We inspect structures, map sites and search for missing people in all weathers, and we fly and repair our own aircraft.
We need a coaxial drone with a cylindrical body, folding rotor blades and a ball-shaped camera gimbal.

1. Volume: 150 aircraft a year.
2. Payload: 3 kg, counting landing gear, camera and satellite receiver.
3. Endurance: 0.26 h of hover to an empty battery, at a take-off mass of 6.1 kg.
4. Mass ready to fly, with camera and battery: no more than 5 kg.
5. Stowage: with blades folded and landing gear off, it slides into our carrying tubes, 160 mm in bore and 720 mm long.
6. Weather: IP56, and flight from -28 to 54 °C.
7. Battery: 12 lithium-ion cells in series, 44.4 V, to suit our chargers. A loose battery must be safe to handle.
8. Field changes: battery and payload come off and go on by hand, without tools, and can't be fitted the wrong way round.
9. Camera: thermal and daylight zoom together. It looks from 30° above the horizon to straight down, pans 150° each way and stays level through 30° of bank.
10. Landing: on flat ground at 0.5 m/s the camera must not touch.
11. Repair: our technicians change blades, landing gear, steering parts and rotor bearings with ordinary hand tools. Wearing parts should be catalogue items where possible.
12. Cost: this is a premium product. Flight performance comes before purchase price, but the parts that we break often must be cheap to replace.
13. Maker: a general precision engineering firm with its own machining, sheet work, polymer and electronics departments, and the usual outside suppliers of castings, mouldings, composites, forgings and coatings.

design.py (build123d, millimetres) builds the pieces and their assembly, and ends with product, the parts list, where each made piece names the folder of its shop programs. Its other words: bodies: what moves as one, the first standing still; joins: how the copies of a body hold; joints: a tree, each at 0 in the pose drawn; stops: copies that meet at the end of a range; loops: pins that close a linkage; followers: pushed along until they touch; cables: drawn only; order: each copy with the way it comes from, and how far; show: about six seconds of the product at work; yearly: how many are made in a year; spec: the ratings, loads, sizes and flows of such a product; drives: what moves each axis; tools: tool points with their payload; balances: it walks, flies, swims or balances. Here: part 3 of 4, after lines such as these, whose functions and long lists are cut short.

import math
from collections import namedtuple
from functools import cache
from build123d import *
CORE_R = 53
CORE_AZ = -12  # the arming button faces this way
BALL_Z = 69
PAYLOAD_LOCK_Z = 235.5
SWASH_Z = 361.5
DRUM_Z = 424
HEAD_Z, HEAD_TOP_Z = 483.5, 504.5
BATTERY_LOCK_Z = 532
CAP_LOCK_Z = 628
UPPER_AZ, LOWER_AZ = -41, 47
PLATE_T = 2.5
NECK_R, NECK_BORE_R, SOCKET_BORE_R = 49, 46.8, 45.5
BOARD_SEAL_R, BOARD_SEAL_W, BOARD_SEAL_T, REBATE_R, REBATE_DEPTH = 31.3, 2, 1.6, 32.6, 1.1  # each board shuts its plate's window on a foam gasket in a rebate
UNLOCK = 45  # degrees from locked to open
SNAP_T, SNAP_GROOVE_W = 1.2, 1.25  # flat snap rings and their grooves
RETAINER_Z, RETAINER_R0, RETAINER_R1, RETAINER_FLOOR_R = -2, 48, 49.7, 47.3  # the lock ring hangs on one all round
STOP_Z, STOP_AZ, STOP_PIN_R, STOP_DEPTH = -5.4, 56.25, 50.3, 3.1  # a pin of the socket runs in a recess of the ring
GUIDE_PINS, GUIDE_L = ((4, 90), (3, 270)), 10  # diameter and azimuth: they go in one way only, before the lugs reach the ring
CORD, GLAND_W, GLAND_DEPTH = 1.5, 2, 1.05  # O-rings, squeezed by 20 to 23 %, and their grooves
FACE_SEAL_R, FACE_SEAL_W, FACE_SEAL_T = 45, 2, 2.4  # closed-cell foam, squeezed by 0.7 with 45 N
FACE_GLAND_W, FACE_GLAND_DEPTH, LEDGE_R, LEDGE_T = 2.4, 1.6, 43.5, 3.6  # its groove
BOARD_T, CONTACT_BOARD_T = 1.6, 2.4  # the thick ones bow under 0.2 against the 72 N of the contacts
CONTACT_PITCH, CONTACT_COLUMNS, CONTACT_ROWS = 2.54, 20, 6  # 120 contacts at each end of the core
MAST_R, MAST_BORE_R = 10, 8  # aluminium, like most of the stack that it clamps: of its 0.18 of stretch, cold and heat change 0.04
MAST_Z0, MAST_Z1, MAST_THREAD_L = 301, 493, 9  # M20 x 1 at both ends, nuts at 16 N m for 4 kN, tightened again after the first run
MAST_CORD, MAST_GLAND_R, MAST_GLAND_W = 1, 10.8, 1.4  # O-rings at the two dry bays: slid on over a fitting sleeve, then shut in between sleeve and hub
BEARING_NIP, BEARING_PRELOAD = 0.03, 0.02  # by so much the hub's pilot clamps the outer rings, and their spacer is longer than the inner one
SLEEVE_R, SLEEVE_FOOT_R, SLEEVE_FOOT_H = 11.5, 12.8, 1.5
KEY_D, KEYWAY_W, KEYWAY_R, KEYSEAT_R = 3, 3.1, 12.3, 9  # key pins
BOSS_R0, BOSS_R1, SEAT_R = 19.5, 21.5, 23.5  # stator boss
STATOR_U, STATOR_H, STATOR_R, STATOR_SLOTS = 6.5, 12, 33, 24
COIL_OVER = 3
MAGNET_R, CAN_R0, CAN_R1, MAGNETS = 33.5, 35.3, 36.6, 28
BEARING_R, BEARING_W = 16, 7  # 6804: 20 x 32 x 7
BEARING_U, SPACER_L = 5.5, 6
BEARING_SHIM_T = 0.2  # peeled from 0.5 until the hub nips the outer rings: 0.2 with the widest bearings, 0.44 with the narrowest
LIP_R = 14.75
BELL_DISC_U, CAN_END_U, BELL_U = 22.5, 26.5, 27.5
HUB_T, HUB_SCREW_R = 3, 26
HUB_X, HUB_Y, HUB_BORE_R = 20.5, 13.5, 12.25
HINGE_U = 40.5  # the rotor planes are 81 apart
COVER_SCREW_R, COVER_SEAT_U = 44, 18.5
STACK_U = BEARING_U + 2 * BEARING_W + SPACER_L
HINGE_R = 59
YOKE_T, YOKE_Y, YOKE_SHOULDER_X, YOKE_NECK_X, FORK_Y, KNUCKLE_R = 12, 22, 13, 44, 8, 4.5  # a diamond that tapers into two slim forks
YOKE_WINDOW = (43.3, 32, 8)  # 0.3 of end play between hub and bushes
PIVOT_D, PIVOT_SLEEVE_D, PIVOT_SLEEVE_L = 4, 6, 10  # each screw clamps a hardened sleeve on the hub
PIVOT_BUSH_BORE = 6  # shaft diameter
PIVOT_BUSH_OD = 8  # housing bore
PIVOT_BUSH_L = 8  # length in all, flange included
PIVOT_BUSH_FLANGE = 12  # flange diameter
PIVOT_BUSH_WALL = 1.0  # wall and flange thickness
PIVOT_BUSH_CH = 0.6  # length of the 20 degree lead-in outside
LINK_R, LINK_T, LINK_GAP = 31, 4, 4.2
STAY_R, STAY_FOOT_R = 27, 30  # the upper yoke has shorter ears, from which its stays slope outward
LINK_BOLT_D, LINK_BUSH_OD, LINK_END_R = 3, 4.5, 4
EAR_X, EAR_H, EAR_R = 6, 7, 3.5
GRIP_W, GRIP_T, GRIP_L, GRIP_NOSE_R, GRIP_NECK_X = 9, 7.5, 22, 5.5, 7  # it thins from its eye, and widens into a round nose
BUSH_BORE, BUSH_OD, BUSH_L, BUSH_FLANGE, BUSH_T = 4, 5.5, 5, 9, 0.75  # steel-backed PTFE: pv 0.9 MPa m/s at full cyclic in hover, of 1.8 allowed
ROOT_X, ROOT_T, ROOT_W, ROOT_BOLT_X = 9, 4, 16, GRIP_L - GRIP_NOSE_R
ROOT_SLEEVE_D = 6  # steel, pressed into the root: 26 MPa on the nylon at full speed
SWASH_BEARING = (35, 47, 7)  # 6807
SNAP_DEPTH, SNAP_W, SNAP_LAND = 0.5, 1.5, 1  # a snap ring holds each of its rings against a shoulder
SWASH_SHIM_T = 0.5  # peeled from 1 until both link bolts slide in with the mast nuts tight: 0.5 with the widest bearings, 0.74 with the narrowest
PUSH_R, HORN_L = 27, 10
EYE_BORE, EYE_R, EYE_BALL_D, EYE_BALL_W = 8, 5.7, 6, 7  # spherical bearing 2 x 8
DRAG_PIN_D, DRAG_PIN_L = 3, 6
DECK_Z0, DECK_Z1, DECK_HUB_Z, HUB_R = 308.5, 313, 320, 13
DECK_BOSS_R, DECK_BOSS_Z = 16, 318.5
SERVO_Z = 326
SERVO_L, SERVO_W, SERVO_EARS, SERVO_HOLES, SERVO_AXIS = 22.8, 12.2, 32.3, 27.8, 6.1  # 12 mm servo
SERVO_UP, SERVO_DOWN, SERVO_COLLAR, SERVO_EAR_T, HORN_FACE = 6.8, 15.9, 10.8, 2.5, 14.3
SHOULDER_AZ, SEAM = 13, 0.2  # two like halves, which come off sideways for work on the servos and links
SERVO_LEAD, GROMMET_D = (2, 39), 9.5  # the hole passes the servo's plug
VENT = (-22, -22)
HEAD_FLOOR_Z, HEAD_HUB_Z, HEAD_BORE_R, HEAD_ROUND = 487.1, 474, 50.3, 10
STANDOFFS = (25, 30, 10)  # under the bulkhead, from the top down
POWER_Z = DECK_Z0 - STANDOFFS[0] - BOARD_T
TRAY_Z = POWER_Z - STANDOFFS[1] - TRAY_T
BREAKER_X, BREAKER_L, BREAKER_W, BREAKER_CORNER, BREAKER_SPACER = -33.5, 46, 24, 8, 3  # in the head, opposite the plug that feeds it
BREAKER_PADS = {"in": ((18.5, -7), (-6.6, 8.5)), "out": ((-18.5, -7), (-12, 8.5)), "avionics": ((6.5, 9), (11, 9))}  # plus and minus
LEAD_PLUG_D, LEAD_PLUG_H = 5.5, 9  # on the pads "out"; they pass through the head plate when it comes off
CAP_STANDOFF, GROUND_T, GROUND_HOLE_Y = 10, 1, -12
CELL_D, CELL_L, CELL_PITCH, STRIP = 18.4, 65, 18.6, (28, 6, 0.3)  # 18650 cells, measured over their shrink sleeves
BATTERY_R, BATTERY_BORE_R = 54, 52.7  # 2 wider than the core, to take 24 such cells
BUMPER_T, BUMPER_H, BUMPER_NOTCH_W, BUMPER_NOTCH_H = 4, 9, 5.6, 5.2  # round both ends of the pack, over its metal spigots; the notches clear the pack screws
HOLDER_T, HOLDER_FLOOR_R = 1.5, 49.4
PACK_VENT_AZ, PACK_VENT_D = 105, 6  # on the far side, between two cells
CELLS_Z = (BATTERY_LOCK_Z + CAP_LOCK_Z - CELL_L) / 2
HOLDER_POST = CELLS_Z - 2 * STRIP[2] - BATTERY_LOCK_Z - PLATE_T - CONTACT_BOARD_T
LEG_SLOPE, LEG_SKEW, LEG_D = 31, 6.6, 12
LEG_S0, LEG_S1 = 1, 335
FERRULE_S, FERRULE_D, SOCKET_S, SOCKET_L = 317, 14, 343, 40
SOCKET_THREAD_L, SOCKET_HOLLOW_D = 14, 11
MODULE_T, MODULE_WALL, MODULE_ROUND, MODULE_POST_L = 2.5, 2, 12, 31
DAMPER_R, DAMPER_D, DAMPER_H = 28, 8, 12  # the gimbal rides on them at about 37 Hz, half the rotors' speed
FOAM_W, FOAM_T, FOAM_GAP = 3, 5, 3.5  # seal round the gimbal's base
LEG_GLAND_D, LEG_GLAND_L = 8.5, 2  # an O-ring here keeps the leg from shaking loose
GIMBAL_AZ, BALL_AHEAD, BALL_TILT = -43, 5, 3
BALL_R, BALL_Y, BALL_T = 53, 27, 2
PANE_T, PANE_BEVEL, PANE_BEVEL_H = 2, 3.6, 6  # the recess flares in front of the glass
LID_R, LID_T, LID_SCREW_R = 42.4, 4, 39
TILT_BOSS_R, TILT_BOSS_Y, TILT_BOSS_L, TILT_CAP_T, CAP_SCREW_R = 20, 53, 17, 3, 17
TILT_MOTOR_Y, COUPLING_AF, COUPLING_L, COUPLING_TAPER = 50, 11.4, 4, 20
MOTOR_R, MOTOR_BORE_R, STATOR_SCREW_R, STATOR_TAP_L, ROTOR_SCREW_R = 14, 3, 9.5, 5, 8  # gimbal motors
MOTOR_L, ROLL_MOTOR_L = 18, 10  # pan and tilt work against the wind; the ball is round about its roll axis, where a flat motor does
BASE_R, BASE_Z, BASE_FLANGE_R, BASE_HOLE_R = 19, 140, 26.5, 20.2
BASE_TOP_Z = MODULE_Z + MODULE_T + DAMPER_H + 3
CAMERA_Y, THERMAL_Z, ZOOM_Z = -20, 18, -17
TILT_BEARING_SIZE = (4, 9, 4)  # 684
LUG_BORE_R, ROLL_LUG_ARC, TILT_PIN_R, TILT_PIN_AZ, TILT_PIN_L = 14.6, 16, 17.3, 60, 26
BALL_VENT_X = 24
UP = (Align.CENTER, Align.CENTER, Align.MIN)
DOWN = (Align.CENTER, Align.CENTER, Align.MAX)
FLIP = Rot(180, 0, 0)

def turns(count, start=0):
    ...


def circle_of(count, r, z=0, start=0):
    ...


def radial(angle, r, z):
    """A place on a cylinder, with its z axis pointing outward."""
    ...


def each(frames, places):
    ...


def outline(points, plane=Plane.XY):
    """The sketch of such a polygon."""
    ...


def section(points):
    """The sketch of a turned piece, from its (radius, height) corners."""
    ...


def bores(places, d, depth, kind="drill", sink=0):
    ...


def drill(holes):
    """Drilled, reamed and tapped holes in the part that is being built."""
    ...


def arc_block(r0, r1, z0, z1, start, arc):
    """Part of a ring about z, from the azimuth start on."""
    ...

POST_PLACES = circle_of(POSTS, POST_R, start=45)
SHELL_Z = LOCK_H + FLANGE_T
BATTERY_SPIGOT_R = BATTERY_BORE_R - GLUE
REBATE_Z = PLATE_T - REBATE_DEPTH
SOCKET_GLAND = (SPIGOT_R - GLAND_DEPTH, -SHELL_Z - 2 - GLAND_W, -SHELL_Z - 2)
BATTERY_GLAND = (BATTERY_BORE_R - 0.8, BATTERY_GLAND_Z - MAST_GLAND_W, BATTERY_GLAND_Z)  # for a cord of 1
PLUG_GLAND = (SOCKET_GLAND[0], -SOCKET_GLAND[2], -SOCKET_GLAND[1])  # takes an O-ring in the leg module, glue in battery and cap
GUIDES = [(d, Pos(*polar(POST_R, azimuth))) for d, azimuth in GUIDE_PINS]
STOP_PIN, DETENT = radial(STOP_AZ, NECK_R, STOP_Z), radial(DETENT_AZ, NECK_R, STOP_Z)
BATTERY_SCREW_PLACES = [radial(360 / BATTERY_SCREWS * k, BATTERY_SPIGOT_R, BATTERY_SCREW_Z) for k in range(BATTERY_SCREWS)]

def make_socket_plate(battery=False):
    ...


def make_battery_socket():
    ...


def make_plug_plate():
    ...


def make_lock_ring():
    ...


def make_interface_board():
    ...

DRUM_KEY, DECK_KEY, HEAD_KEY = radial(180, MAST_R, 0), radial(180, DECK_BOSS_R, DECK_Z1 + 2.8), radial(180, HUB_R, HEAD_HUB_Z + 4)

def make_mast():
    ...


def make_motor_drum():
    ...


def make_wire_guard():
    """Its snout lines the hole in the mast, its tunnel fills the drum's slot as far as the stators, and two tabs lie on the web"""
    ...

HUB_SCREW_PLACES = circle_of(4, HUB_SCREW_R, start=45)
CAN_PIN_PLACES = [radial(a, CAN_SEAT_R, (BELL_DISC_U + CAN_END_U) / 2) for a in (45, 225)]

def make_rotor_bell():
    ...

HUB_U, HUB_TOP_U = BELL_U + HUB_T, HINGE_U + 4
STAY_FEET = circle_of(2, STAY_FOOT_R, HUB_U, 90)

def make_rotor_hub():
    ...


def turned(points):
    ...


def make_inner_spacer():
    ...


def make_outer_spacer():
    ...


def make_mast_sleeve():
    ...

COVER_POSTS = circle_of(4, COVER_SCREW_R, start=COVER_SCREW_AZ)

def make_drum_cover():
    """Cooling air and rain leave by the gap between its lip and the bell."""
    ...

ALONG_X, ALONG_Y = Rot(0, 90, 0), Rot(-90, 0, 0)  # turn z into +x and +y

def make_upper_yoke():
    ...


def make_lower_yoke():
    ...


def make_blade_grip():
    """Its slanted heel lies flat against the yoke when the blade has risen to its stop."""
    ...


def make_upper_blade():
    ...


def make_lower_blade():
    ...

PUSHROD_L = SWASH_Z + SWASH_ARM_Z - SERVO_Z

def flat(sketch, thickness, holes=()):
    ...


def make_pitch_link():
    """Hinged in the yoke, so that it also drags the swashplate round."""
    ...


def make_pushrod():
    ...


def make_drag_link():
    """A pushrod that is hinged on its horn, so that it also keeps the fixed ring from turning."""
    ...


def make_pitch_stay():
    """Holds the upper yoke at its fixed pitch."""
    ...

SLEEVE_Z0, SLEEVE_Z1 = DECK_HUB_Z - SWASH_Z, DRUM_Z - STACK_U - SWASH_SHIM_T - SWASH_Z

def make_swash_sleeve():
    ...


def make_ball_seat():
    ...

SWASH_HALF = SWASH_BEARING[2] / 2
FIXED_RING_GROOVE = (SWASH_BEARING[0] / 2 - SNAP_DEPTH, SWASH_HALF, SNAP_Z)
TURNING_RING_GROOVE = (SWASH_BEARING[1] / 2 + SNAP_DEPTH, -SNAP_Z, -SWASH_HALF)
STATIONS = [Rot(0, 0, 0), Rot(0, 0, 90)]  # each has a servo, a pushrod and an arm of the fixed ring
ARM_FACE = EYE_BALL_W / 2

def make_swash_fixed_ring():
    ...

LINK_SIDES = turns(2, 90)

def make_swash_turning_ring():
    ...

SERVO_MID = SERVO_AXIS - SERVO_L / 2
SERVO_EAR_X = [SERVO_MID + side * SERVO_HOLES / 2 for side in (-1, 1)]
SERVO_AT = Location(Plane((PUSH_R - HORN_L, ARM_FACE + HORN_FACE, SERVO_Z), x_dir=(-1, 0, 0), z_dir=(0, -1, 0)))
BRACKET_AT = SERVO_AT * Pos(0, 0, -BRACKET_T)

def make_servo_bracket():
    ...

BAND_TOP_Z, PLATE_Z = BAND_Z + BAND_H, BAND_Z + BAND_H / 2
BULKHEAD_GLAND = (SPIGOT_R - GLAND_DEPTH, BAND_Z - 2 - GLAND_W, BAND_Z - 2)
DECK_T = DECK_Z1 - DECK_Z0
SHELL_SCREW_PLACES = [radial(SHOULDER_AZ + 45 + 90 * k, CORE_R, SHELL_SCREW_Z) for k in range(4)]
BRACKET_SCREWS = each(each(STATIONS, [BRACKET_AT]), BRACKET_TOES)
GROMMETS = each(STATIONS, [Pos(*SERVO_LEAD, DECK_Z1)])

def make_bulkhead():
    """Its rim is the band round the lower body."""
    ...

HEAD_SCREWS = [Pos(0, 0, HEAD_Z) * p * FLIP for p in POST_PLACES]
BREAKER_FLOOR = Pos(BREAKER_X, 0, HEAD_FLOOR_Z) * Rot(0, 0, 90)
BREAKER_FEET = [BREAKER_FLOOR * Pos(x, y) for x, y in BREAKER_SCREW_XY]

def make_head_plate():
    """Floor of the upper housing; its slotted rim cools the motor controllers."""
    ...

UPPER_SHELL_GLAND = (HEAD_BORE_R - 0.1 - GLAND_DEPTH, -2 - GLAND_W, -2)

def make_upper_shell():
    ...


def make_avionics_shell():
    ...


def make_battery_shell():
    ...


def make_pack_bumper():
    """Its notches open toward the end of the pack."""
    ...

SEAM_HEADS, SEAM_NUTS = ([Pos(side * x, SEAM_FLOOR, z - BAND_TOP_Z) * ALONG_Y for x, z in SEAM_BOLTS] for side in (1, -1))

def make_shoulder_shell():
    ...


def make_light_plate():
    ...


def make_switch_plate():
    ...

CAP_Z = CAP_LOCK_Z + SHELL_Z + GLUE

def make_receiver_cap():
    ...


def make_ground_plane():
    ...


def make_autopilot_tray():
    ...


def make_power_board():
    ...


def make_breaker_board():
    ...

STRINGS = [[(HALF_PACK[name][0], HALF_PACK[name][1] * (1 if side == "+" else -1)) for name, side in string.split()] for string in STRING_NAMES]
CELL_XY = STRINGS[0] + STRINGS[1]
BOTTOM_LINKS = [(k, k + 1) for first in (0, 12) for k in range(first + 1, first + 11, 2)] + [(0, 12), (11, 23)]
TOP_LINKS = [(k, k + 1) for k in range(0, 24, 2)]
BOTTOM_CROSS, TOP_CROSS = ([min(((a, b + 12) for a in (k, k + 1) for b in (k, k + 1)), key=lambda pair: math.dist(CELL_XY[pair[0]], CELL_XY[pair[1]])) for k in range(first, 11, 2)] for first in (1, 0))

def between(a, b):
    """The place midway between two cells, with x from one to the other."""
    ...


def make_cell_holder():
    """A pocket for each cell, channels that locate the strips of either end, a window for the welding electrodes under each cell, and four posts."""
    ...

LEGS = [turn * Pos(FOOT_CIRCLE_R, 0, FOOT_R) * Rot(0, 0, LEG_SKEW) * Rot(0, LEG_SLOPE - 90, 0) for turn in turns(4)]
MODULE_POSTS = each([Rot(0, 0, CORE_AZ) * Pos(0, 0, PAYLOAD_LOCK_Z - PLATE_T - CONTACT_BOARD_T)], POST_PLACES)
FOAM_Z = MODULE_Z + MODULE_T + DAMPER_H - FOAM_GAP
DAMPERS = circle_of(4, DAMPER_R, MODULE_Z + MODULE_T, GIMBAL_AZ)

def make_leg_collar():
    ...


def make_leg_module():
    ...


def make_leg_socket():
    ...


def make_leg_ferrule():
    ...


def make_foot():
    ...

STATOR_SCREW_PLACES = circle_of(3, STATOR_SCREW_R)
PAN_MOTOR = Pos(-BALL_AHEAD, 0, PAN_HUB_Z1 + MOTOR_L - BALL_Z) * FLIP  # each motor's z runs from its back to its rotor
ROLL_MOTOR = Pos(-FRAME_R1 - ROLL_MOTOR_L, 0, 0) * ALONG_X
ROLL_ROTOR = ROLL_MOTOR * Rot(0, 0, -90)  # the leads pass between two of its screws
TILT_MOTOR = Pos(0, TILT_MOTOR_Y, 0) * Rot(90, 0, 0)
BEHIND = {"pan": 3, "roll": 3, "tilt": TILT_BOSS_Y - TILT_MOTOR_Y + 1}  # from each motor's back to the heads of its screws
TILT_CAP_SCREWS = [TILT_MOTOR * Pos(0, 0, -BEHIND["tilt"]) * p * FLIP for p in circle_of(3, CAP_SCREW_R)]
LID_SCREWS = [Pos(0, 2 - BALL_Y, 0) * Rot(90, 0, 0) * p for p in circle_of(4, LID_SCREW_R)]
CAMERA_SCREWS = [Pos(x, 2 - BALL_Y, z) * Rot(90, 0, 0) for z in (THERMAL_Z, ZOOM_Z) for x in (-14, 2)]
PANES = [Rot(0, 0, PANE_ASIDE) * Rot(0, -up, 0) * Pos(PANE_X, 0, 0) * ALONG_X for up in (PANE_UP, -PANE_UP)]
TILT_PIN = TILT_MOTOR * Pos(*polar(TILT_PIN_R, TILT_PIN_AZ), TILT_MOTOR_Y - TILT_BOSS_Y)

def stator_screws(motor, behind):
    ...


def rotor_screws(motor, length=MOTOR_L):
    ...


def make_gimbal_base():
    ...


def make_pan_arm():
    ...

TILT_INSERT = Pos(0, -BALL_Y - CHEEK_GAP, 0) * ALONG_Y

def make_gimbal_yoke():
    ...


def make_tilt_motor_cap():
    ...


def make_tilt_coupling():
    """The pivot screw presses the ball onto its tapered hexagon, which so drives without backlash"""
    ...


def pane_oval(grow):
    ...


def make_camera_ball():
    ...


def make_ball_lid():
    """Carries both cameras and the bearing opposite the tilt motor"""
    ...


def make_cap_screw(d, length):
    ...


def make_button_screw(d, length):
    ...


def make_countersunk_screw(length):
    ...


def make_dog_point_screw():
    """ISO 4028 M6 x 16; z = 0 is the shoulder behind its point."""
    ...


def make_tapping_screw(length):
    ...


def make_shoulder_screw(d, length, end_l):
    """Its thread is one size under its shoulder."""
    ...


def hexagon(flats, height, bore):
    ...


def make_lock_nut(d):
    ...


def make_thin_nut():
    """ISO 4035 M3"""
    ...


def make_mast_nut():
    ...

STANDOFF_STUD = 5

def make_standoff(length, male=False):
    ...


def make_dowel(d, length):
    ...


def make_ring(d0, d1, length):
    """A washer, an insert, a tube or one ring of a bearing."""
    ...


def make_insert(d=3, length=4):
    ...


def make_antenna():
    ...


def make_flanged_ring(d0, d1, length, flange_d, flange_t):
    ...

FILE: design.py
def make_pivot_bush():
    lead = PIVOT_BUSH_CH * math.tan(math.radians(20))
    with BuildPart() as bush:
        with Locations((0, 0, PIVOT_BUSH_WALL - PIVOT_BUSH_L)):
            Cylinder(PIVOT_BUSH_OD / 2, PIVOT_BUSH_L, align=(Align.CENTER, Align.CENTER, Align.MIN))
        chamfer(bush.edges().filter_by(GeomType.CIRCLE).sort_by(Axis.Z)[0], PIVOT_BUSH_CH, lead, reference=bush.faces().filter_by(GeomType.CYLINDER)[0])
        Cylinder(PIVOT_BUSH_FLANGE / 2, PIVOT_BUSH_WALL, align=(Align.CENTER, Align.CENTER, Align.MIN))
        Cylinder(PIVOT_BUSH_BORE / 2, 3 * PIVOT_BUSH_L, mode=Mode.SUBTRACT)
        fillet(bush.edges().filter_by(GeomType.CIRCLE).group_by(Axis.Z)[-1].sort_by(SortBy.RADIUS)[0], 0.9 * PIVOT_BUSH_WALL)  # the bend
        with Locations((0, -PIVOT_BUSH_FLANGE / 2, 0)):
            Box(0.1 + 0.008 * PIVOT_BUSH_OD, PIVOT_BUSH_FLANGE, 3 * PIVOT_BUSH_L, mode=Mode.SUBTRACT)  # the joint
    return bush.part


@cache
def make_snap_ring(r0, r1):
    """Flat wire on edge, with a gap."""
    return arc_block(r0, r1, 0, SNAP_T, 6, 348)


def make_ball_vent():
    return turned([(0, 0), (5, 0), (5, 0.3), (0, 0.3)])


def make_pack_vent():
    return arc_block(BATTERY_BORE_R - 0.25, BATTERY_BORE_R - 0.02, -6, 6, -5.5, 11)


@cache
def make_o_ring(bore, cord=CORD):
    with BuildPart() as ring:
        Torus((bore + cord) / 2, cord / 2)
    return ring.part


@cache
def make_grommet():
    r = GROMMET_D / 2
    return turned([(0.9, 1), (r + 1.25, 1, 0.4), (r + 1.25, 0), (r, 0), (r, -DECK_T), (r + 0.7, -DECK_T), (r + 0.7, -DECK_T - 1, 0.4), (0.9, -DECK_T - 1)])


def make_vent():
    with BuildPart() as vent:
        add(hexagon(8, 3, 2))
        revolve(section([(1, -4), (2.5, -4), (2.5, 0), (1, 0)]), Axis.Z)
    return vent.part


@cache
def make_plunger_body():
    return turned([(0, -7), (1.5, -7, -0.2), (1.5, 0, -0.2), (0.8, 0), (0.8, -4), (0, -4)])


@cache
def make_plunger_ball():
    with BuildPart() as ball:
        with Locations((0, 0, 0.4 - 0.75)):
            Sphere(0.75)
    return ball.part


@cache
def make_eye_ball():
    with BuildPart() as ball:
        Sphere(EYE_BALL_D / 2)
        Cylinder(1.7, EYE_BALL_W)
        Hole(1.03)
    return ball.part


@cache
def make_eye_race():
    with BuildPart() as race:
        Cylinder(EYE_BORE / 2, LINK_T)
        Sphere(EYE_BALL_D / 2 + 0.03, mode=Mode.SUBTRACT)
    return race.part


@cache
def make_stator_stack():
    with BuildPart() as stack:
        with BuildSketch(Plane.XY.offset(STATOR_U)):
            Circle(STATOR_R)
            with PolarLocations(0, STATOR_SLOTS):
                add(outline([(24.5, -2), (31.8, -3), (31.8, -0.7), (34, -0.7), (34, 0.7), (31.8, 0.7), (31.8, 3), (24.5, 2)]), mode=Mode.SUBTRACT)
            Circle(BOSS_R1 + 0.03, mode=Mode.SUBTRACT)
        extrude(amount=STATOR_H)
    return stack.part

@cache
def make_stator_winding():
    with BuildPart() as winding:
        for u0, u1 in ((STATOR_U - COIL_OVER, STATOR_U), (STATOR_U + STATOR_H, STATOR_U + STATOR_H + COIL_OVER)):
            revolve(section([(24.6, u0, 1.5), (31.7, u0, 1.5), (31.7, u1, 1.5), (24.6, u1, 1.5)]), Axis.Z)
        with BuildSketch(Plane.XY.offset(STATOR_U - 1)):
            with PolarLocations(0, STATOR_SLOTS):
                add(outline([(25.2, -1.9), (31.1, -2.7), (31.1, 2.7), (25.2, 1.9)]))
        extrude(amount=STATOR_H + 2)
    return winding.part


@cache
def make_magnet_ring():
    with BuildPart() as ring:
        with BuildSketch(Plane.XY.offset(STATOR_U - 0.5)):
            with PolarLocations(MAGNET_R, MAGNETS):
                Rectangle(2, 6, align=(Align.MIN, Align.CENTER))
        extrude(amount=STATOR_H + 1)
        revolve(section([(CAN_R0, STATOR_U - 1), (CAN_R1, STATOR_U - 1), (CAN_R1, CAN_END_U), (CAN_R0, CAN_END_U)]), Axis.Z)
        drill(bores([p * Pos(0, 0, 2) for p in CAN_PIN_PLACES], 2, 3))
    return ring.part


@cache
def make_servo_case():
    with BuildPart() as case:
        with BuildSketch(Plane.XY.offset(-SERVO_DOWN)):
            with Locations((SERVO_MID, 0)):
                RectangleRounded(SERVO_L, SERVO_W, 0.6)
        extrude(amount=SERVO_UP + SERVO_DOWN)
        with BuildSketch():
            with Locations((SERVO_MID, 0)):
                RectangleRounded(SERVO_EARS, SERVO_W, 1)
            with Locations(*[(x, 0) for x in SERVO_EAR_X]):
                Circle(1.1, mode=Mode.SUBTRACT)
        extrude(amount=SERVO_EAR_T)
        Cylinder(5.8, SERVO_COLLAR, align=UP)
        drill(bores([Pos(0, 0, SERVO_COLLAR)], 4.9, 4))
    return case.part


@cache
def make_servo_horn():
    """Output shaft with its aluminium horn."""
    with BuildPart() as horn:
        with BuildSketch(Plane.XY.offset(HORN_FACE)):
            Circle(3.8)
            with Locations((-HORN_L / 2, 0)):
                SlotCenterToCenter(HORN_L, 5)
        extrude(amount=-3)
        with Locations((0, 0, SERVO_COLLAR - 3.9)):
            Cylinder(2.4, 5, align=UP)
        with Locations((0, 0, HORN_FACE)):
            Cylinder(1.8, 1, align=UP)
        drill(bores([Pos(-HORN_L, 0, HORN_FACE)], 2, 3))
    return horn.part


@cache
def make_gimbal_stator(length=MOTOR_L):
    top = length - 3.6
    with BuildPart() as stator:
        revolve(section([(MOTOR_BORE_R + 1.05, 0), (MOTOR_R, 0), (MOTOR_R, 3.5), (11, 3.5), (11, top), (MOTOR_BORE_R + 1.05, top)]), Axis.Z)
        drill(bores([p * FLIP for p in STATOR_SCREW_PLACES], 2, STATOR_TAP_L))
    return stator.part


@cache
def make_gimbal_rotor(length=MOTOR_L):
    roof = length - 3.5
    with BuildPart() as rotor:
        revolve(section([(MOTOR_BORE_R, 1), (MOTOR_BORE_R + 1, 1), (MOTOR_BORE_R + 1, roof), (11.3, roof), (11.3, 3.7), (MOTOR_R, 3.7), (MOTOR_R, length, -0.5), (MOTOR_BORE_R, length)]), Axis.Z)
        drill(bores(circle_of(3, ROTOR_SCREW_R, length), 2, 3.5))
    return rotor.part


def camera(side, back, front, lens_d, lens_x, z):
    with BuildPart() as block:
        with Locations((back, CAMERA_Y, z)):
            Box(front - back, side, side, align=(Align.MIN, Align.MIN, Align.CENTER))
        with Locations(Pos(front, CAMERA_Y + side / 2, z) * ALONG_X):
            Cylinder(lens_d / 2, lens_x - front, align=UP)
        drill(bores([p * Pos(0, 0, -5) for p in CAMERA_SCREWS if abs(p.position.Z - z) < 1], 2, 4))
    return block.part


def make_thermal_camera():
    return camera(26, -18, 10, 24, 28, THERMAL_Z)


def make_zoom_camera():
    return camera(28, -24, 18, 24, 29, ZOOM_Z)


@cache
def make_pane():
    return flat(pane_oval(-0.2), PANE_T)


@cache
def make_module(length, width, height, top=None):
    """A bought electronics module on its adhesive pad, with a raised shield, heat spreader or antenna."""
    with BuildPart() as module:
        with BuildSketch():
            RectangleRounded(length, width, 1.5)
        extrude(amount=height)
        if top:
            with Locations((0, 0, height)):
                Box(*top, align=UP)
    return module.part


@cache
def make_contact_block():
    with BuildPart() as block:
        Box(CONTACT_COLUMNS * CONTACT_PITCH + 1, CONTACT_ROWS * CONTACT_PITCH + 1, 2 * PLATE_T - 1, align=UP)
        with GridLocations(CONTACT_PITCH, CONTACT_PITCH, CONTACT_COLUMNS, CONTACT_ROWS):
            Box(0.9, 0.9, 2 * PLATE_T, align=UP)
    return block.part


@cache
def make_cell():
    return turned([(0, 0), (CELL_D / 2, 0, -0.4), (CELL_D / 2, CELL_L - 0.8, -0.4), (3.5, CELL_L - 0.8), (3.5, CELL_L), (0, CELL_L)])


@cache
def make_cell_strip():
    with BuildPart() as strip:
        Box(*STRIP)
    return strip.part


@cache
def make_damper():
    with BuildPart() as damper:
        Cylinder(DAMPER_D / 2, DAMPER_H, align=UP)
        drill(bores([Pos(0, 0, DAMPER_H), FLIP], 3, 4))
    return damper.part


@cache
def make_led():
    with BuildPart() as led:
        revolve(section([(0, 0), (1.9, 0), (1.9, 1), (1.5, 1), (1.5, 5.16, 1.45), (0, 5.16)]), Axis.Z)
        with GridLocations(2.5, 0, 2, 1):
            Box(0.5, 0.5, 4, align=DOWN)
    return led.part


def make_arming_button():
    return turned([(0, -10), (2.5, -10), (2.5, 0), (3.5, 0), (3.5, 0.9), (2.4, 0.9), (2.4, 1.3, 0.3), (0, 1.3)])


@cache
def make_lead_plug():
    """Plug and socket of one pole, mated; its pin stands in a wire pad."""
    r = LEAD_PLUG_D / 2
    return turned([(0, -BOARD_T), (1.3, -BOARD_T), (1.3, 0), (r, 0), (r, LEAD_PLUG_H, -0.3), (0, LEAD_PLUG_H)])


# ================================================================ where everything stands
CORE = Rot(0, 0, CORE_AZ)
SIDES = turns(2)
MAST = CORE * Pos(0, 0, DRUM_Z)
MOTORS = [MAST, MAST * FLIP]  # upper, lower
ROTORS = [Pos(0, 0, DRUM_Z) * Rot(0, 0, UPPER_AZ), Pos(0, 0, DRUM_Z) * Rot(0, 0, LOWER_AZ) * FLIP]
YOKES = [Pos(0, 0, DRUM_Z + HINGE_U) * Rot(0, 0, UPPER_AZ), Pos(0, 0, DRUM_Z - HINGE_U) * Rot(0, 0, LOWER_AZ)]
YOKE_ENDS = each(YOKES, SIDES)
BEARINGS = each(ROTORS, [Pos(0, 0, BEARING_U), Pos(0, 0, STACK_U - BEARING_W)])
BEARING_SHIMS = each(ROTORS, [Pos(0, 0, STACK_U - BEARING_NIP / 2)])
SPACERS = each(ROTORS, [Pos(0, 0, BEARING_U + BEARING_W)])
KEY_PINS = [MAST * DRUM_KEY * Pos(0, 0, -1.9)] + [CORE * key * Pos(0, 0, KEYSEAT_R + 0.1 - r) for key, r in ((DECK_KEY, DECK_BOSS_R), (HEAD_KEY, HUB_R))]
CAN_PINS = each(each(ROTORS, CAN_PIN_PLACES), [Pos(0, 0, -3.8)])
COVER_SCREWS = each(each(MOTORS, [Pos(0, 0, COVER_SEAT_U)]), COVER_POSTS)
HUB_SCREWS = each(each(ROTORS, [Pos(0, 0, HUB_U)]), HUB_SCREW_PLACES)
PIVOTS = each(YOKE_ENDS, [radial(0, HUB_X, 0)])
PIVOT_BUSHES = each(YOKE_ENDS, [radial(180, -YOKE_WINDOW[0] / 2, 0)])
PIVOT_SCREWS = each(PIVOTS, [Pos(0, 0, PIVOT_SLEEVE_L)])
HINGES = each(YOKE_ENDS, [Pos(HINGE_R, 0, 0)])
GRIPS = each(HINGES, [ALONG_X])
BUSHES = each(HINGES, [side * Pos(0, GRIP_W / 2, 0) * ALONG_Y for side in SIDES])
HINGE_BOLTS = each(HINGES, [Pos(0, FORK_Y, 0) * ALONG_Y])
HINGE_NUTS = each(HINGE_BOLTS, [Pos(0, 0, -2 * FORK_Y) * FLIP])
BLADE_BOLTS = each(GRIPS, [Pos(ROOT_BOLT_X, 0, GRIP_T / 2)])
ROOT_NUTS = each(BLADE_BOLTS, [Pos(0, 0, -GRIP_T) * FLIP])
ROOT_SLEEVES = each(GRIPS, [Pos(ROOT_BOLT_X, 0, -ROOT_T / 2)])
EARS = each(YOKE_ENDS[:2], [Pos(0, STAY_R, 0)]) + each(YOKE_ENDS[2:], [Pos(0, LINK_R, 0)])
LINKS = each(EARS, [Pos(-LINK_T / 2, 0, 0) * ALONG_X])  # two stays, then two pitch links
LINK_BOLTS = each(EARS, [Pos(-EAR_X, 0, 0) * Rot(0, -90, 0)])
LINK_NUTS = each(LINK_BOLTS, [Pos(0, 0, -2 * EAR_X) * FLIP])
STAY_SCREWS = each(ROTORS[:1], [foot * Pos(0, 0, -HUB_T) * FLIP for foot in STAY_FEET])

SWASH = CORE * Pos(0, 0, SWASH_Z)
SWASH_TURNING = Pos(0, 0, SWASH_Z) * Rot(0, 0, LOWER_AZ)
CORE_STATIONS = each([CORE], STATIONS)
SERVOS = each(CORE_STATIONS, [SERVO_AT])
PUSHRODS = each(CORE_STATIONS, [Location(Plane((PUSH_R, LINK_T / 2, SERVO_Z + PUSHROD_L), x_dir=(0, 0, -1), z_dir=(0, -1, 0)))])
# spherical bearings: two on the turning ring, two on the fixed ring, one on the second horn
EYES = each(each([SWASH_TURNING], LINK_SIDES), [Pos(LINK_R, 0, 0) * Rot(90, 0, 0)]) + each(PUSHRODS, [Pos(0, 0, LINK_T / 2)]) + [PUSHRODS[1] * Pos(PUSHROD_L, 0, LINK_T / 2)]
DRAG_PIN = PUSHRODS[0] * Pos(PUSHROD_L, 0, LINK_T / 2 - ARM_FACE)
EYE_SCREWS = each(EYES, [Pos(0, 0, ARM_FACE)])
SERVO_SCREWS = each(SERVOS, [Pos(x, 0, SERVO_EAR_T) for x in SERVO_EAR_X])
SHELL_SCREWS = each([CORE], [p * Pos(0, 0, -0.07) for p in SHELL_SCREW_PLACES])
SHOULDERS = each([CORE * Pos(0, 0, BAND_TOP_Z)], turns(2, SHOULDER_AZ))
PLATES = each([CORE * Pos(0, 0, PLATE_Z)], turns(4))
LEDS = each(PLATES[1:], [radial(0, CORE_R - 5.2, 0)])
BUTTON = PLATES[0] * radial(0, CORE_R, 0)

LOCKS = [CORE * Pos(0, 0, PAYLOAD_LOCK_Z) * FLIP, CORE * Pos(0, 0, BATTERY_LOCK_Z), CORE * Pos(0, 0, CAP_LOCK_Z)]
LOCK_SIDES = each(LOCKS, [FLIP, Location()])  # socket side and plug side of each, z pointing away from the joint
BOARDS = each(LOCK_SIDES, [Pos(0, 0, PLATE_T)])
BOARD_SEALS = each(LOCK_SIDES, [Pos(0, 0, REBATE_Z)])
LOCK_SCREWS = each(LOCK_SIDES, [p * FLIP for p in POST_PLACES])
RETAINERS = each(LOCKS, [Pos(0, 0, RETAINER_Z - (SNAP_GROOVE_W + SNAP_T) / 2) * Rot(0, 0, STOP_AZ - UNLOCK / 2)])
RING_STOPS = each(LOCKS, [STOP_PIN * Pos(0, 0, STOP_PIN_R - NECK_R - 5)])
DETENTS = each(LOCKS, [DETENT])
CLOCKING_PINS, GUIDING_PINS = (each(LOCKS, [place * Pos(0, 0, -PLATE_T)]) for _, place in GUIDES)
SHELL_SEALS = ([lock * Pos(0, 0, SOCKET_GLAND[1] + GLAND_W / 2) for lock in LOCKS[:2]] + [Pos(0, 0, BULKHEAD_GLAND[1] + GLAND_W / 2), LOCKS[0] * Pos(0, 0, PLUG_GLAND[1] + GLAND_W / 2)])
CORE_POSTS = each([CORE], POST_PLACES)
STACK_Z = [DECK_Z0 - STANDOFFS[0], POWER_Z - STANDOFFS[1], TRAY_Z - STANDOFFS[2]]
HEAD_STANDOFF = BATTERY_LOCK_Z - PLATE_T - CONTACT_BOARD_T - HEAD_FLOOR_Z
GROUND_Z = CAP_LOCK_Z + PLATE_T + CONTACT_BOARD_T + CAP_STANDOFF
ESC_Y, ESC_H, RADIO_AT, RADIO_H, AUTOPILOT_W, AUTOPILOT_H, BMS_X, BMS_H = 27, 9, (28, -4), 9, 38, 22, 28, 4
BUS_PLUG, BUS_PLUG_PITCH = (15.6, 24, 8.2), 7.2  # XT60, mated
BUS_PLUGS = [Pos(32, 0, HEAD_FLOOR_Z), Pos(AUTOPILOT_W / 2, 0, STACK_Z[1] + 8) * ALONG_X]  # at the ends of the branch through the mast
BREAKER = BREAKER_FLOOR * Pos(0, 0, BREAKER_SPACER)
BREAKER_SCREWS = each(BREAKER_FEET, [Pos(0, 0, BREAKER_SPACER + BOARD_T)])
LEAD_PLUGS = each([BREAKER], [Pos(*pad, BOARD_T) for pad in BREAKER_PADS["out"]])
HOLDERS = [CORE * Pos(0, 0, CELLS_Z - 2 * STRIP[2]), CORE * Pos(0, 0, CELLS_Z + CELL_L + 2 * STRIP[2]) * FLIP]
INSERTS = MODULE_POSTS + each(each(HOLDERS, [Pos(0, 0, -HOLDER_POST)]), [p * FLIP for p in POST_PLACES])
CELLS = [CORE * Pos(x, y, CELLS_Z) * (Location() if k % 2 else Pos(0, 0, CELL_L) * FLIP) for string in STRINGS for k, (x, y) in enumerate(string)]
STRIPS = [CORE * Pos(0, 0, z + layer * STRIP[2]) * between(CELL_XY[a], CELL_XY[b]) for links, z, layer in
          ((BOTTOM_LINKS, CELLS_Z, -0.5), (TOP_LINKS, CELLS_Z + CELL_L, 0.5), (BOTTOM_CROSS, CELLS_Z, -1.5), (TOP_CROSS, CELLS_Z + CELL_L, 1.5)) for a, b in links]
PACK_VENT = CORE * Pos(0, 0, CELLS_Z + CELL_L / 2) * Rot(0, 0, PACK_VENT_AZ)
BATTERY_SCREW_SEATS = each(LOCKS[2:], [p * Pos(0, 0, BATTERY_R - BATTERY_SPIGOT_R) for p in BATTERY_SCREW_PLACES])
BUMPERS = [CORE * Pos(0, 0, BATTERY_LOCK_Z + SHELL_Z + BUMPER_H) * FLIP, CORE * Pos(0, 0, CAP_LOCK_Z - SHELL_Z - BUMPER_H)]

GIMBAL = Rot(0, 0, GIMBAL_AZ) * Pos(BALL_AHEAD, 0, BALL_Z)
BALL = GIMBAL * Rot(0, -BALL_TILT, 0)
GIMBAL_STATORS = each([GIMBAL], [PAN_MOTOR, ROLL_MOTOR, TILT_MOTOR])
GIMBAL_ROTORS = [GIMBAL * PAN_MOTOR, GIMBAL * ROLL_ROTOR, BALL * TILT_MOTOR]
MOTOR_SCREWS = each([GIMBAL], stator_screws(PAN_MOTOR, BEHIND["pan"]) + rotor_screws(PAN_MOTOR) + stator_screws(ROLL_MOTOR, BEHIND["roll"]) + rotor_screws(ROLL_ROTOR, ROLL_MOTOR_L))
TILT_STATOR_SCREWS = each([GIMBAL], stator_screws(TILT_MOTOR, BEHIND["tilt"]))
COUPLING_SCREWS = each([BALL], rotor_screws(TILT_MOTOR))
GIMBAL_SCREWS = each([GIMBAL], TILT_CAP_SCREWS) + each([BALL], LID_SCREWS)
DAMPER_SCREWS = each(DAMPERS, [Pos(0, 0, -MODULE_T) * FLIP]) + each(DAMPERS, [Pos(0, 0, DAMPER_H + 3)])
TILT_BEARING = GIMBAL * Pos(0, -BALL_Y, 0) * ALONG_Y
COUPLING = BALL * TILT_MOTOR * Pos(0, 0, MOTOR_L)

if __name__ == "__main__":
    assembly = Compound(children=[
        MAST * make_mast(),  # Mast-1
        *[p * make_dowel(KEY_D, 4) for p in KEY_PINS],  # Key pin
        *[CORE * Pos(0, 0, z) * make_mast_nut() for z in (DECK_Z0 - 4, HEAD_FLOOR_Z)],  # Mast nut
        *[Pos(0, 0, z) * make_o_ring(2 * MAST_R, MAST_CORD) for z in (DECK_HUB_Z - MAST_GLAND_W / 2, HEAD_HUB_Z + MAST_GLAND_W / 2)],  # Mast O-ring
        MAST * make_motor_drum(),  # Motor drum-1
        MAST * make_wire_guard(),  # Wire guard-1
        *[p * make_stator_stack() for p in MOTORS],  # Motor stator
        *[p * make_stator_winding() for p in MOTORS],  # Motor winding
        *[p * make_magnet_ring() for p in ROTORS],  # Motor magnet ring
        *[p * make_rotor_bell() for p in ROTORS],  # Rotor bell
        *[p * make_dowel(2, 5) for p in CAN_PINS],  # Drive pin
        *[p * make_ring(2 * MAST_R, 23.8, BEARING_W) for p in BEARINGS],  # Rotor bearing inner
        *[p * make_ring(24.2, 2 * BEARING_R, BEARING_W) for p in BEARINGS],  # Rotor bearing outer
        *[p * make_inner_spacer() for p in SPACERS],  # Inner spacer
        *[p * Pos(0, 0, -BEARING_PRELOAD / 2) * make_outer_spacer() for p in SPACERS],  # Outer spacer
        *[p * make_ring(2 * LIP_R, 2 * BEARING_R - 0.1, BEARING_SHIM_T) for p in BEARING_SHIMS],  # Bearing shim
        MAST * Pos(0, 0, STACK_U) * make_mast_sleeve(),  # Mast sleeve-1
        *[p * make_drum_cover() for p in MOTORS],  # Drum cover
        *[p * make_cap_screw(2.5, 20) for p in COVER_SCREWS],  # Cover screw
        *[p * make_rotor_hub() for p in ROTORS],  # Rotor hub
        *[p * make_countersunk_screw(8) for p in HUB_SCREWS],  # Hub screw
        YOKES[0] * make_upper_yoke(),  # Upper rotor yoke-1
        YOKES[1] * make_lower_yoke(),  # Lower rotor yoke-1
        *[p * make_ring(PIVOT_D + 0.05, PIVOT_SLEEVE_D - 0.03, PIVOT_SLEEVE_L) for p in PIVOTS],  # Pivot sleeve
        *[p * make_pivot_bush() for p in PIVOT_BUSHES],  # Feathering bush
        *[p * make_cap_screw(PIVOT_D, 16) for p in PIVOT_SCREWS],  # Pivot screw
        *[p * make_blade_grip() for p in GRIPS],  # Blade grip
        *[p * Pos(0, 0, BUSH_T) * FLIP * make_flanged_ring(BUSH_BORE, BUSH_OD, BUSH_L, BUSH_FLANGE, BUSH_T) for p in BUSHES],  # Hinge bush
        *[p * make_shoulder_screw(BUSH_BORE, 2 * FORK_Y, 5) for p in HINGE_BOLTS],  # Hinge bolt
        *[p * make_lock_nut(3) for p in HINGE_NUTS],  # Hinge nut
        *[p * make_upper_blade() for p in GRIPS[:2]],  # Upper rotor blade
        *[p * make_lower_blade() for p in GRIPS[2:]],  # Lower rotor blade
        *[p * make_ring(3.1, ROOT_SLEEVE_D, ROOT_T) for p in ROOT_SLEEVES],  # Root sleeve
        *[p * make_button_screw(3, 10) for p in BLADE_BOLTS],  # Root bolt
        *[p * make_thin_nut() for p in ROOT_NUTS],  # Root nut
        *[p * make_pitch_stay() for p in LINKS[:2]],  # Pitch stay
        *[p * make_cap_screw(2, 8) for p in STAY_SCREWS],  # Stay screw
        *[p * make_pitch_link() for p in LINKS[2:]],  # Pitch link
        *[p * make_ring(LINK_BOLT_D, LINK_BUSH_OD, LINK_T) for p in LINKS[2:]],  # Link bush
        *[p * make_shoulder_screw(LINK_BOLT_D, 2 * EAR_X, 3) for p in LINK_BOLTS],  # Link bolt
        *[p * make_lock_nut(2) for p in LINK_NUTS],  # Link nut
        SWASH * Pos(0, 0, SLEEVE_Z1) * make_ring(2 * MAST_R + 0.1, 2 * SLEEVE_R, SWASH_SHIM_T),  # Swash shim-1
        SWASH * make_swash_sleeve(),  # Swash sleeve-1
        *[SWASH * p * make_ball_seat() for p in (FLIP, Location())],  # Ball seat
        SWASH * make_swash_fixed_ring(),  # Swash fixed ring-1
        SWASH * Pos(0, 0, -SWASH_HALF) * make_ring(SWASH_BEARING[0], 38.6, SWASH_BEARING[2]),  # Swash bearing inner-1
        SWASH * Pos(0, 0, -SWASH_HALF) * make_ring(39, SWASH_BEARING[1], SWASH_BEARING[2]),  # Swash bearing outer-1
        SWASH_TURNING * make_swash_turning_ring(),  # Swash turning ring-1
        SWASH * Pos(0, 0, SWASH_HALF) * make_snap_ring(FIXED_RING_GROOVE[0], FIXED_RING_GROOVE[0] + SNAP_W),  # Shaft snap ring-1
        SWASH_TURNING * Pos(0, 0, -SWASH_HALF - SNAP_T) * make_snap_ring(TURNING_RING_GROOVE[0] - SNAP_W, TURNING_RING_GROOVE[0]),  # Bore snap ring-1
        *[p * make_eye_ball() for p in EYES],  # Link bearing ball
        *[p * make_eye_race() for p in EYES],  # Link bearing race
        *[p * make_cap_screw(2, 12) for p in EYE_SCREWS[:4]],  # Swash screw
        EYE_SCREWS[4] * make_cap_screw(2, 10),  # Horn screw-1
        PUSHRODS[1] * make_pushrod(),  # Pushrod-1
        PUSHRODS[0] * make_drag_link(),  # Drag link-1
        DRAG_PIN * Pos(0, 0, DRAG_PIN_L) * make_shoulder_screw(DRAG_PIN_D, DRAG_PIN_L, 3),  # Drag link bolt-1
        DRAG_PIN * make_ring(3.1, 6, 1.4),  # Drag link spacer-1
        DRAG_PIN * Pos(0, 0, DRAG_PIN_L - 0.5) * make_ring(3.1, 6, 0.5),  # Drag link shim-1
        *[p * make_servo_case() for p in SERVOS],  # Servo case
        *[p * make_servo_horn() for p in SERVOS],  # Servo output
        *[p * make_cap_screw(2, 6) for p in SERVO_SCREWS],  # Servo screw
        *[p * BRACKET_AT * make_servo_bracket() for p in CORE_STATIONS],  # Servo bracket
        *[CORE * p * make_button_screw(2.5, 8) for p in BRACKET_SCREWS],  # Bracket screw
        CORE * make_bulkhead(),  # Bulkhead-1
        *[CORE * p * make_grommet() for p in GROMMETS],  # Grommet
        CORE * Pos(*VENT, DECK_Z1) * make_vent(),  # Membrane vent-1
        *[p * make_shoulder_shell() for p in SHOULDERS],  # Shoulder shell
        *[p * make_button_screw(2.5, 5) for p in SHELL_SCREWS],  # Shell screw
        *[p * make_cap_screw(2, 8) for p in each(SHOULDERS, SEAM_HEADS)],  # Seam bolt
        *[p * make_lock_nut(2) for p in each(SHOULDERS, SEAM_NUTS)],  # Seam nut
        PLATES[0] * make_switch_plate(),  # Switch plate-1
        *[p * make_light_plate() for p in PLATES[1:]],  # Light plate
        *[p * make_led() for p in LEDS],  # Status LED
        BUTTON * make_arming_button(),  # Arming button-1
        CORE * Pos(*RADIO_AT, DECK_Z0) * FLIP * make_module(20, 38, RADIO_H - 2, (16, 30, 2)),  # Radio module-1
        CORE * Rot(0, 0, -30) * Pos(0, 0, TRAY_Z + 2) * make_antenna(),  # Radio antenna-1
        *[Pos(0, 0, STACK_Z[0]) * p * make_standoff(STANDOFFS[0], True) for p in CORE_POSTS],  # Deck standoff
        CORE * Pos(0, 0, POWER_Z) * make_power_board(),  # Power board-1
        *[Pos(0, 0, STACK_Z[1]) * p * make_standoff(STANDOFFS[1], True) for p in CORE_POSTS],  # Tray standoff
        CORE * Pos(0, 0, TRAY_Z) * make_autopilot_tray(),  # Autopilot tray-1
        CORE * Pos(0, 0, STACK_Z[1]) * make_module(AUTOPILOT_W, AUTOPILOT_W, AUTOPILOT_H - 3, (32, 32, 3)),  # Autopilot-1
        *[Pos(0, 0, STACK_Z[2]) * p * make_standoff(STANDOFFS[2], True) for p in CORE_POSTS],  # Socket standoff
        Pos(0, 0, PAYLOAD_LOCK_Z + SHELL_Z) * make_avionics_shell(),  # Avionics shell-1
        CORE * make_head_plate(),  # Head plate-1
        *[CORE * Pos(0, y, HEAD_FLOOR_Z) * make_module(42, 20, ESC_H, (22, 9, 2)) for y in (ESC_Y, -ESC_Y)],  # Motor controller
        *[CORE * p * make_module(*BUS_PLUG) for p in BUS_PLUGS],  # Bus plug
        CORE * BREAKER * make_breaker_board(),  # Breaker board-1
        *[CORE * p * make_lead_plug() for p in LEAD_PLUGS],  # Lead plug
        CORE * BREAKER_FLOOR * Pos(0, -5) * make_module(24, 12, BREAKER_SPACER + 0.5),  # Gap pad-1
        *[CORE * p * make_ring(2.7, 5, BREAKER_SPACER) for p in BREAKER_FEET],  # Breaker spacer
        *[CORE * p * make_button_screw(2.5, 8) for p in BREAKER_SCREWS],  # Breaker screw
        *[Pos(0, 0, HEAD_FLOOR_Z) * p * make_standoff(HEAD_STANDOFF) for p in CORE_POSTS],  # Head standoff
        *[CORE * p * make_countersunk_screw(10) for p in HEAD_SCREWS],  # Head screw
        Pos(0, 0, HEAD_TOP_Z) * make_upper_shell(),  # Upper shell-1
        Pos(0, 0, HEAD_TOP_Z + UPPER_SHELL_GLAND[1] + GLAND_W / 2) * make_o_ring(98),  # Head O-ring-1

        *[p * make_o_ring(101) for p in SHELL_SEALS],  # Shell O-ring
        *[p * make_socket_plate() for p in LOCKS[:2]],  # Socket plate
        LOCKS[2] * make_battery_socket(),  # Battery socket-1
        *[p * make_plug_plate() for p in LOCKS],  # Plug plate
        *[p * make_lock_ring() for p in LOCKS],  # Lock ring
        *[p * make_snap_ring(RETAINER_R0, RETAINER_R1) for p in RETAINERS],  # Retaining snap ring
        *[p * make_dowel(2, 5) for p in RING_STOPS],  # Stop pin
        *[p * make_plunger_body() for p in DETENTS],  # Detent body
        *[p * make_plunger_ball() for p in DETENTS],  # Detent ball
        *[p * make_dowel(GUIDES[0][0], GUIDE_L) for p in CLOCKING_PINS],  # Clocking pin
        *[p * make_dowel(GUIDES[1][0], GUIDE_L) for p in GUIDING_PINS],  # Guide pin
        *[p * Pos(0, 0, -FACE_GLAND_DEPTH) * make_ring(2 * FACE_SEAL_R - FACE_SEAL_W, 2 * FACE_SEAL_R + FACE_SEAL_W, FACE_SEAL_T) for p in LOCKS],  # Face gasket
        *[p * make_ring(2 * BOARD_SEAL_R - BOARD_SEAL_W, 2 * BOARD_SEAL_R + BOARD_SEAL_W, BOARD_SEAL_T) for p in BOARD_SEALS],  # Board gasket
        *[p * make_interface_board() for p in BOARDS],  # Interface board
        *[p * Pos(0, 0, -PLATE_T) * make_contact_block() for p in LOCKS],  # Spring contact block
        *[p * make_countersunk_screw(10) for p in LOCK_SCREWS],  # Lock screw
        *[p * make_insert() for p in INSERTS],  # Insert
        CORE * Pos(0, 0, BATTERY_LOCK_Z + SHELL_Z) * make_battery_shell(),  # Battery shell-1
        LOCKS[2] * Pos(0, 0, BATTERY_GLAND[1] + MAST_GLAND_W / 2) * make_o_ring(103.5, MAST_CORD),  # Pack O-ring-1
        PACK_VENT * make_pack_vent(),  # Pack vent-1
        *[p * make_pack_bumper() for p in BUMPERS],  # Pack bumper
        *[p * make_button_screw(2.5, 4) for p in BATTERY_SCREW_SEATS],  # Pack screw
        *[p * make_cell_holder() for p in HOLDERS],  # Cell holder
        *[p * make_cell() for p in CELLS],  # Cell
        *[p * make_cell_strip() for p in STRIPS],  # Nickel strip
        HOLDERS[0] * Pos(BMS_X, 0, -HOLDER_T) * FLIP * make_module(30, 40, BMS_H - 1, (20, 30, 1)),  # Management board-1
        Pos(0, 0, CAP_Z) * make_receiver_cap(),  # Receiver cap-1
        *[Pos(0, 0, GROUND_Z - CAP_STANDOFF) * p * make_standoff(CAP_STANDOFF) for p in CORE_POSTS],  # Cap standoff
        CORE * Pos(0, 0, GROUND_Z) * make_ground_plane(),  # Ground plane-1
        *[Pos(0, 0, GROUND_Z + GROUND_T) * p * make_button_screw(3, 5) for p in CORE_POSTS],  # Plane screw
        CORE * Pos(0, 0, GROUND_Z + GROUND_T) * make_module(44, 44, 6, (35, 35, 6)),  # Satellite receiver-1
        Location() * make_leg_module(),  # Leg module-1
        *[p * make_leg_collar() for p in turns(4)],  # Leg collar
        *[p * make_leg_socket() for p in LEGS],  # Leg socket
        *[p * make_leg_ferrule() for p in LEGS],  # Leg ferrule
        *[p * Pos(0, 0, LEG_S0) * make_ring(LEG_D - 2, LEG_D, LEG_S1 - LEG_S0) for p in LEGS],  # Leg tube
        *[p * Pos(0, 0, SOCKET_S + LEG_GLAND_L / 2) * make_o_ring(6) for p in LEGS],  # Leg O-ring
        *[p * make_foot() for p in LEGS],  # Foot
        Pos(0, 0, FOAM_Z - (FOAM_T - FOAM_GAP) / 2) * make_ring(2 * BASE_HOLE_R, 2 * (BASE_HOLE_R + FOAM_W), FOAM_T),  # Foam seal-1
        *[p * make_damper() for p in DAMPERS],  # Damper
        *[p * make_button_screw(3, 6) for p in DAMPER_SCREWS],  # Damper screw
        Rot(0, 0, GIMBAL_AZ) * make_gimbal_base(),  # Gimbal base-1
        Rot(0, 0, GIMBAL_AZ) * Pos(0, 0, BASE_TOP_Z) * make_module(36, 36, 3, (14, 14, 1.5)),  # Gimbal controller-1
        *[p * make_gimbal_stator() for p in GIMBAL_STATORS[::2]],  # Gimbal motor stator
        *[p * make_gimbal_rotor() for p in GIMBAL_ROTORS[::2]],  # Gimbal motor bell
        GIMBAL_STATORS[1] * make_gimbal_stator(ROLL_MOTOR_L),  # Roll motor stator-1
        GIMBAL_ROTORS[1] * make_gimbal_rotor(ROLL_MOTOR_L),  # Roll motor bell-1
        *[p * make_cap_screw(2, 6) for p in MOTOR_SCREWS],  # Gimbal motor screw
        GIMBAL * make_pan_arm(),  # Pan arm-1
        GIMBAL * make_gimbal_yoke(),  # Gimbal yoke-1
        GIMBAL * TILT_MOTOR * Pos(0, 0, TILT_MOTOR_Y - TILT_BOSS_Y) * make_tilt_motor_cap(),  # Tilt motor cap-1
        *[p * make_cap_screw(2, 8) for p in TILT_STATOR_SCREWS],  # Tilt motor screw
        COUPLING * make_tilt_coupling(),  # Tilt coupling-1
        COUPLING * Pos(0, 0, 2) * make_ring(2.2, 2 * MOTOR_BORE_R, 5),  # Cable seal-1
        GIMBAL * TILT_PIN * Pos(0, 0, 1.5) * make_dowel(3, TILT_PIN_L),  # Tilt stop pin-1
        *[p * make_cap_screw(2, 6) for p in COUPLING_SCREWS],  # Coupling screw
        *[p * make_tapping_screw(6.5) for p in GIMBAL_SCREWS],  # Gimbal cover screw
        BALL * make_camera_ball(),  # Camera ball-1
        BALL * make_ball_lid(),  # Ball lid-1
        BALL * Pos(BALL_VENT_X, LID_T - BALL_Y, 0) * ALONG_Y * make_ball_vent(),  # Ball vent-1
        TILT_BEARING * make_ring(TILT_BEARING_SIZE[0], 5.6, TILT_BEARING_SIZE[2]),  # Tilt bearing inner-1
        TILT_BEARING * make_ring(6, *TILT_BEARING_SIZE[1:]),  # Tilt bearing outer-1
        GIMBAL * TILT_INSERT * make_insert(6, 8),  # Tilt insert-1
        TILT_BEARING * FLIP * make_dog_point_screw(),  # Tilt pivot screw-1
        BALL * make_thermal_camera(),  # Thermal camera-1
        BALL * make_zoom_camera(),  # Zoom camera-1
        *[BALL * p * make_cap_screw(2, 8) for p in CAMERA_SCREWS],  # Camera screw
        BALL * PANES[0] * make_pane(),  # Thermal window-1
        BALL * PANES[1] * make_pane(),  # Zoom window-1
    ])


# ================================================================ the product
def some(name, first, last=None):
    return [f"{name}-{k}" for k in range(first, (last or first) + 1)]


def spot(place, x=0, y=0, z=0):
    return list((place * Pos(x, y, z)).position)


def way(place, x=0, y=0, z=1):
    return list((place * Pos(x, y, z)).position - place.position)


def made(name, material, finish, **more):
    return {name: {"folder": name.lower().replace(" ", "_"), "material": material, "finish": finish, **more}}


def bought(names, what, material=None, finish=None, grams=None, **more):
    facts = {key: value for key, value in (("material", material), ("finish", finish), ("grams", grams)) if value}
    return {name: {"bought": what, **facts, **more} for name in names.split(", ")}


def thread(d, pitch, place, depth, male=False):
    return {"male": male, "d": d, "pitch": pitch, "from": spot(place), "to": spot(place, z=-depth)}


def standoff(name, length, male):
    threads = [thread(3, 0.5, FLIP, 6.5 if male else length)] + [thread(3, 0.5, Pos(0, 0, length + STANDOFF_STUD), STANDOFF_STUD, True)] * male
    return bought(name, f"hexagon standoff M3 x {length:.0f}, {'male' if male else 'female'}-female, aluminium", "aluminium", "aluminium", round(0.055 * length + 0.1, 1), threads=threads)


ALU, HARD_ALU, BLACK, BODY, DARK = "aluminium 6061-T6", "aluminium 7075-T6", "black anodised", "#2b2b2b plastic", "#161616 plastic"
MOTOR = "frameless brushless outrunner motor 6612, 170 KV, 44.4 V 950 W, sensorless, potted class H winding with thermistor"
SERVO = "waterproof digital servo 12 mm, IP67, metal gears, 0.6 N m at 7.4 V, magnetic position encoder"
GIMBAL_MOTOR = "hollow-shaft brushless gimbal motor 2208, 28 x 18, 12 V, with bearings and magnetic encoder"
FLAT_MOTOR = "hollow-shaft brushless gimbal motor 2203, 28 x 10, 12 V, with bearings and magnetic encoder"
STATOR_THREADS = [thread(2, 0.4, p * FLIP, STATOR_TAP_L) for p in STATOR_SCREW_PLACES]
PLUNGER = "ball plunger M3 x 7, slot, stainless, 1.5 to 3 N"
LINED = "steel-backed bronze and PTFE"
STEEL = dict(finish="black zinc flake")
pieces = {
    **made("Mast", HARD_ALU, BLACK, threads=[thread(2 * MAST_R, 1, end, MAST_THREAD_L, True) for end in (Pos(0, 0, MAST_Z1 - DRUM_Z), Pos(0, 0, MAST_Z0 - DRUM_Z) * FLIP)]),
    **made("Motor drum", ALU, BLACK), **made("Rotor bell", HARD_ALU, BLACK), **made("Rotor hub", HARD_ALU, BLACK),
    **made("Inner spacer", ALU, "aluminium"), **made("Outer spacer", ALU, "aluminium"), **made("Mast sleeve", ALU, BLACK), **made("Drum cover", "PA12", BODY),
    **made("Upper rotor yoke", HARD_ALU, BLACK), **made("Lower rotor yoke", HARD_ALU, BLACK),
    **made("Blade grip", HARD_ALU, BLACK), **made("Upper rotor blade", "PA6-GF30", "#0e0e0e plastic"), **made("Lower rotor blade", "PA6-GF30", "#0e0e0e plastic"),
    **made("Pitch stay", HARD_ALU, BLACK), **made("Pitch link", HARD_ALU, BLACK), **made("Pushrod", HARD_ALU, BLACK), **made("Swash sleeve", "stainless steel 303", "blackened stainless steel"),
    **made("Ball seat", "phosphor bronze", "bronze"), **made("Swash fixed ring", HARD_ALU, BLACK), **made("Swash turning ring", HARD_ALU, BLACK),
    **made("Drag link", HARD_ALU, BLACK), **made("Servo bracket", ALU, BLACK), **made("Bulkhead", ALU, BLACK), **made("Head plate", ALU, BLACK),
    **made("Shoulder shell", "PC", BODY), **made("Avionics shell", "PC", BODY), **made("Upper shell", "PC", BODY), **made("Battery shell", "PC", BODY), **made("Receiver cap", "PC", BODY),
    **made("Switch plate", "resin", "#6a6a6a plastic"), **made("Light plate", "resin", "#8c8c8c plastic"),  # the light plates are translucent
    **made("Power board", "FR4", "green"), **made("Interface board", "FR4", "green"), **made("Autopilot tray", "aluminium 5052-H32", "aluminium"), **made("Ground plane", "aluminium 5052-H32", "aluminium"),
    **made("Socket plate", ALU, BLACK), **made("Battery socket", ALU, BLACK), **made("Plug plate", ALU, BLACK), **made("Lock ring", ALU, BLACK), **made("Cell holder", "PA12", DARK),
    **made("Leg module", "PA12", BODY), **made("Leg collar", "PA12", DARK), **made("Foot", "rubber EPDM", "black rubber"), **made("Pack bumper", "rubber CR", "black rubber"),
    **made("Leg socket", ALU, BLACK, threads=[thread(8, 1.25, Pos(0, 0, SOCKET_S + LEG_GLAND_L) * FLIP, SOCKET_THREAD_L - LEG_GLAND_L)]),
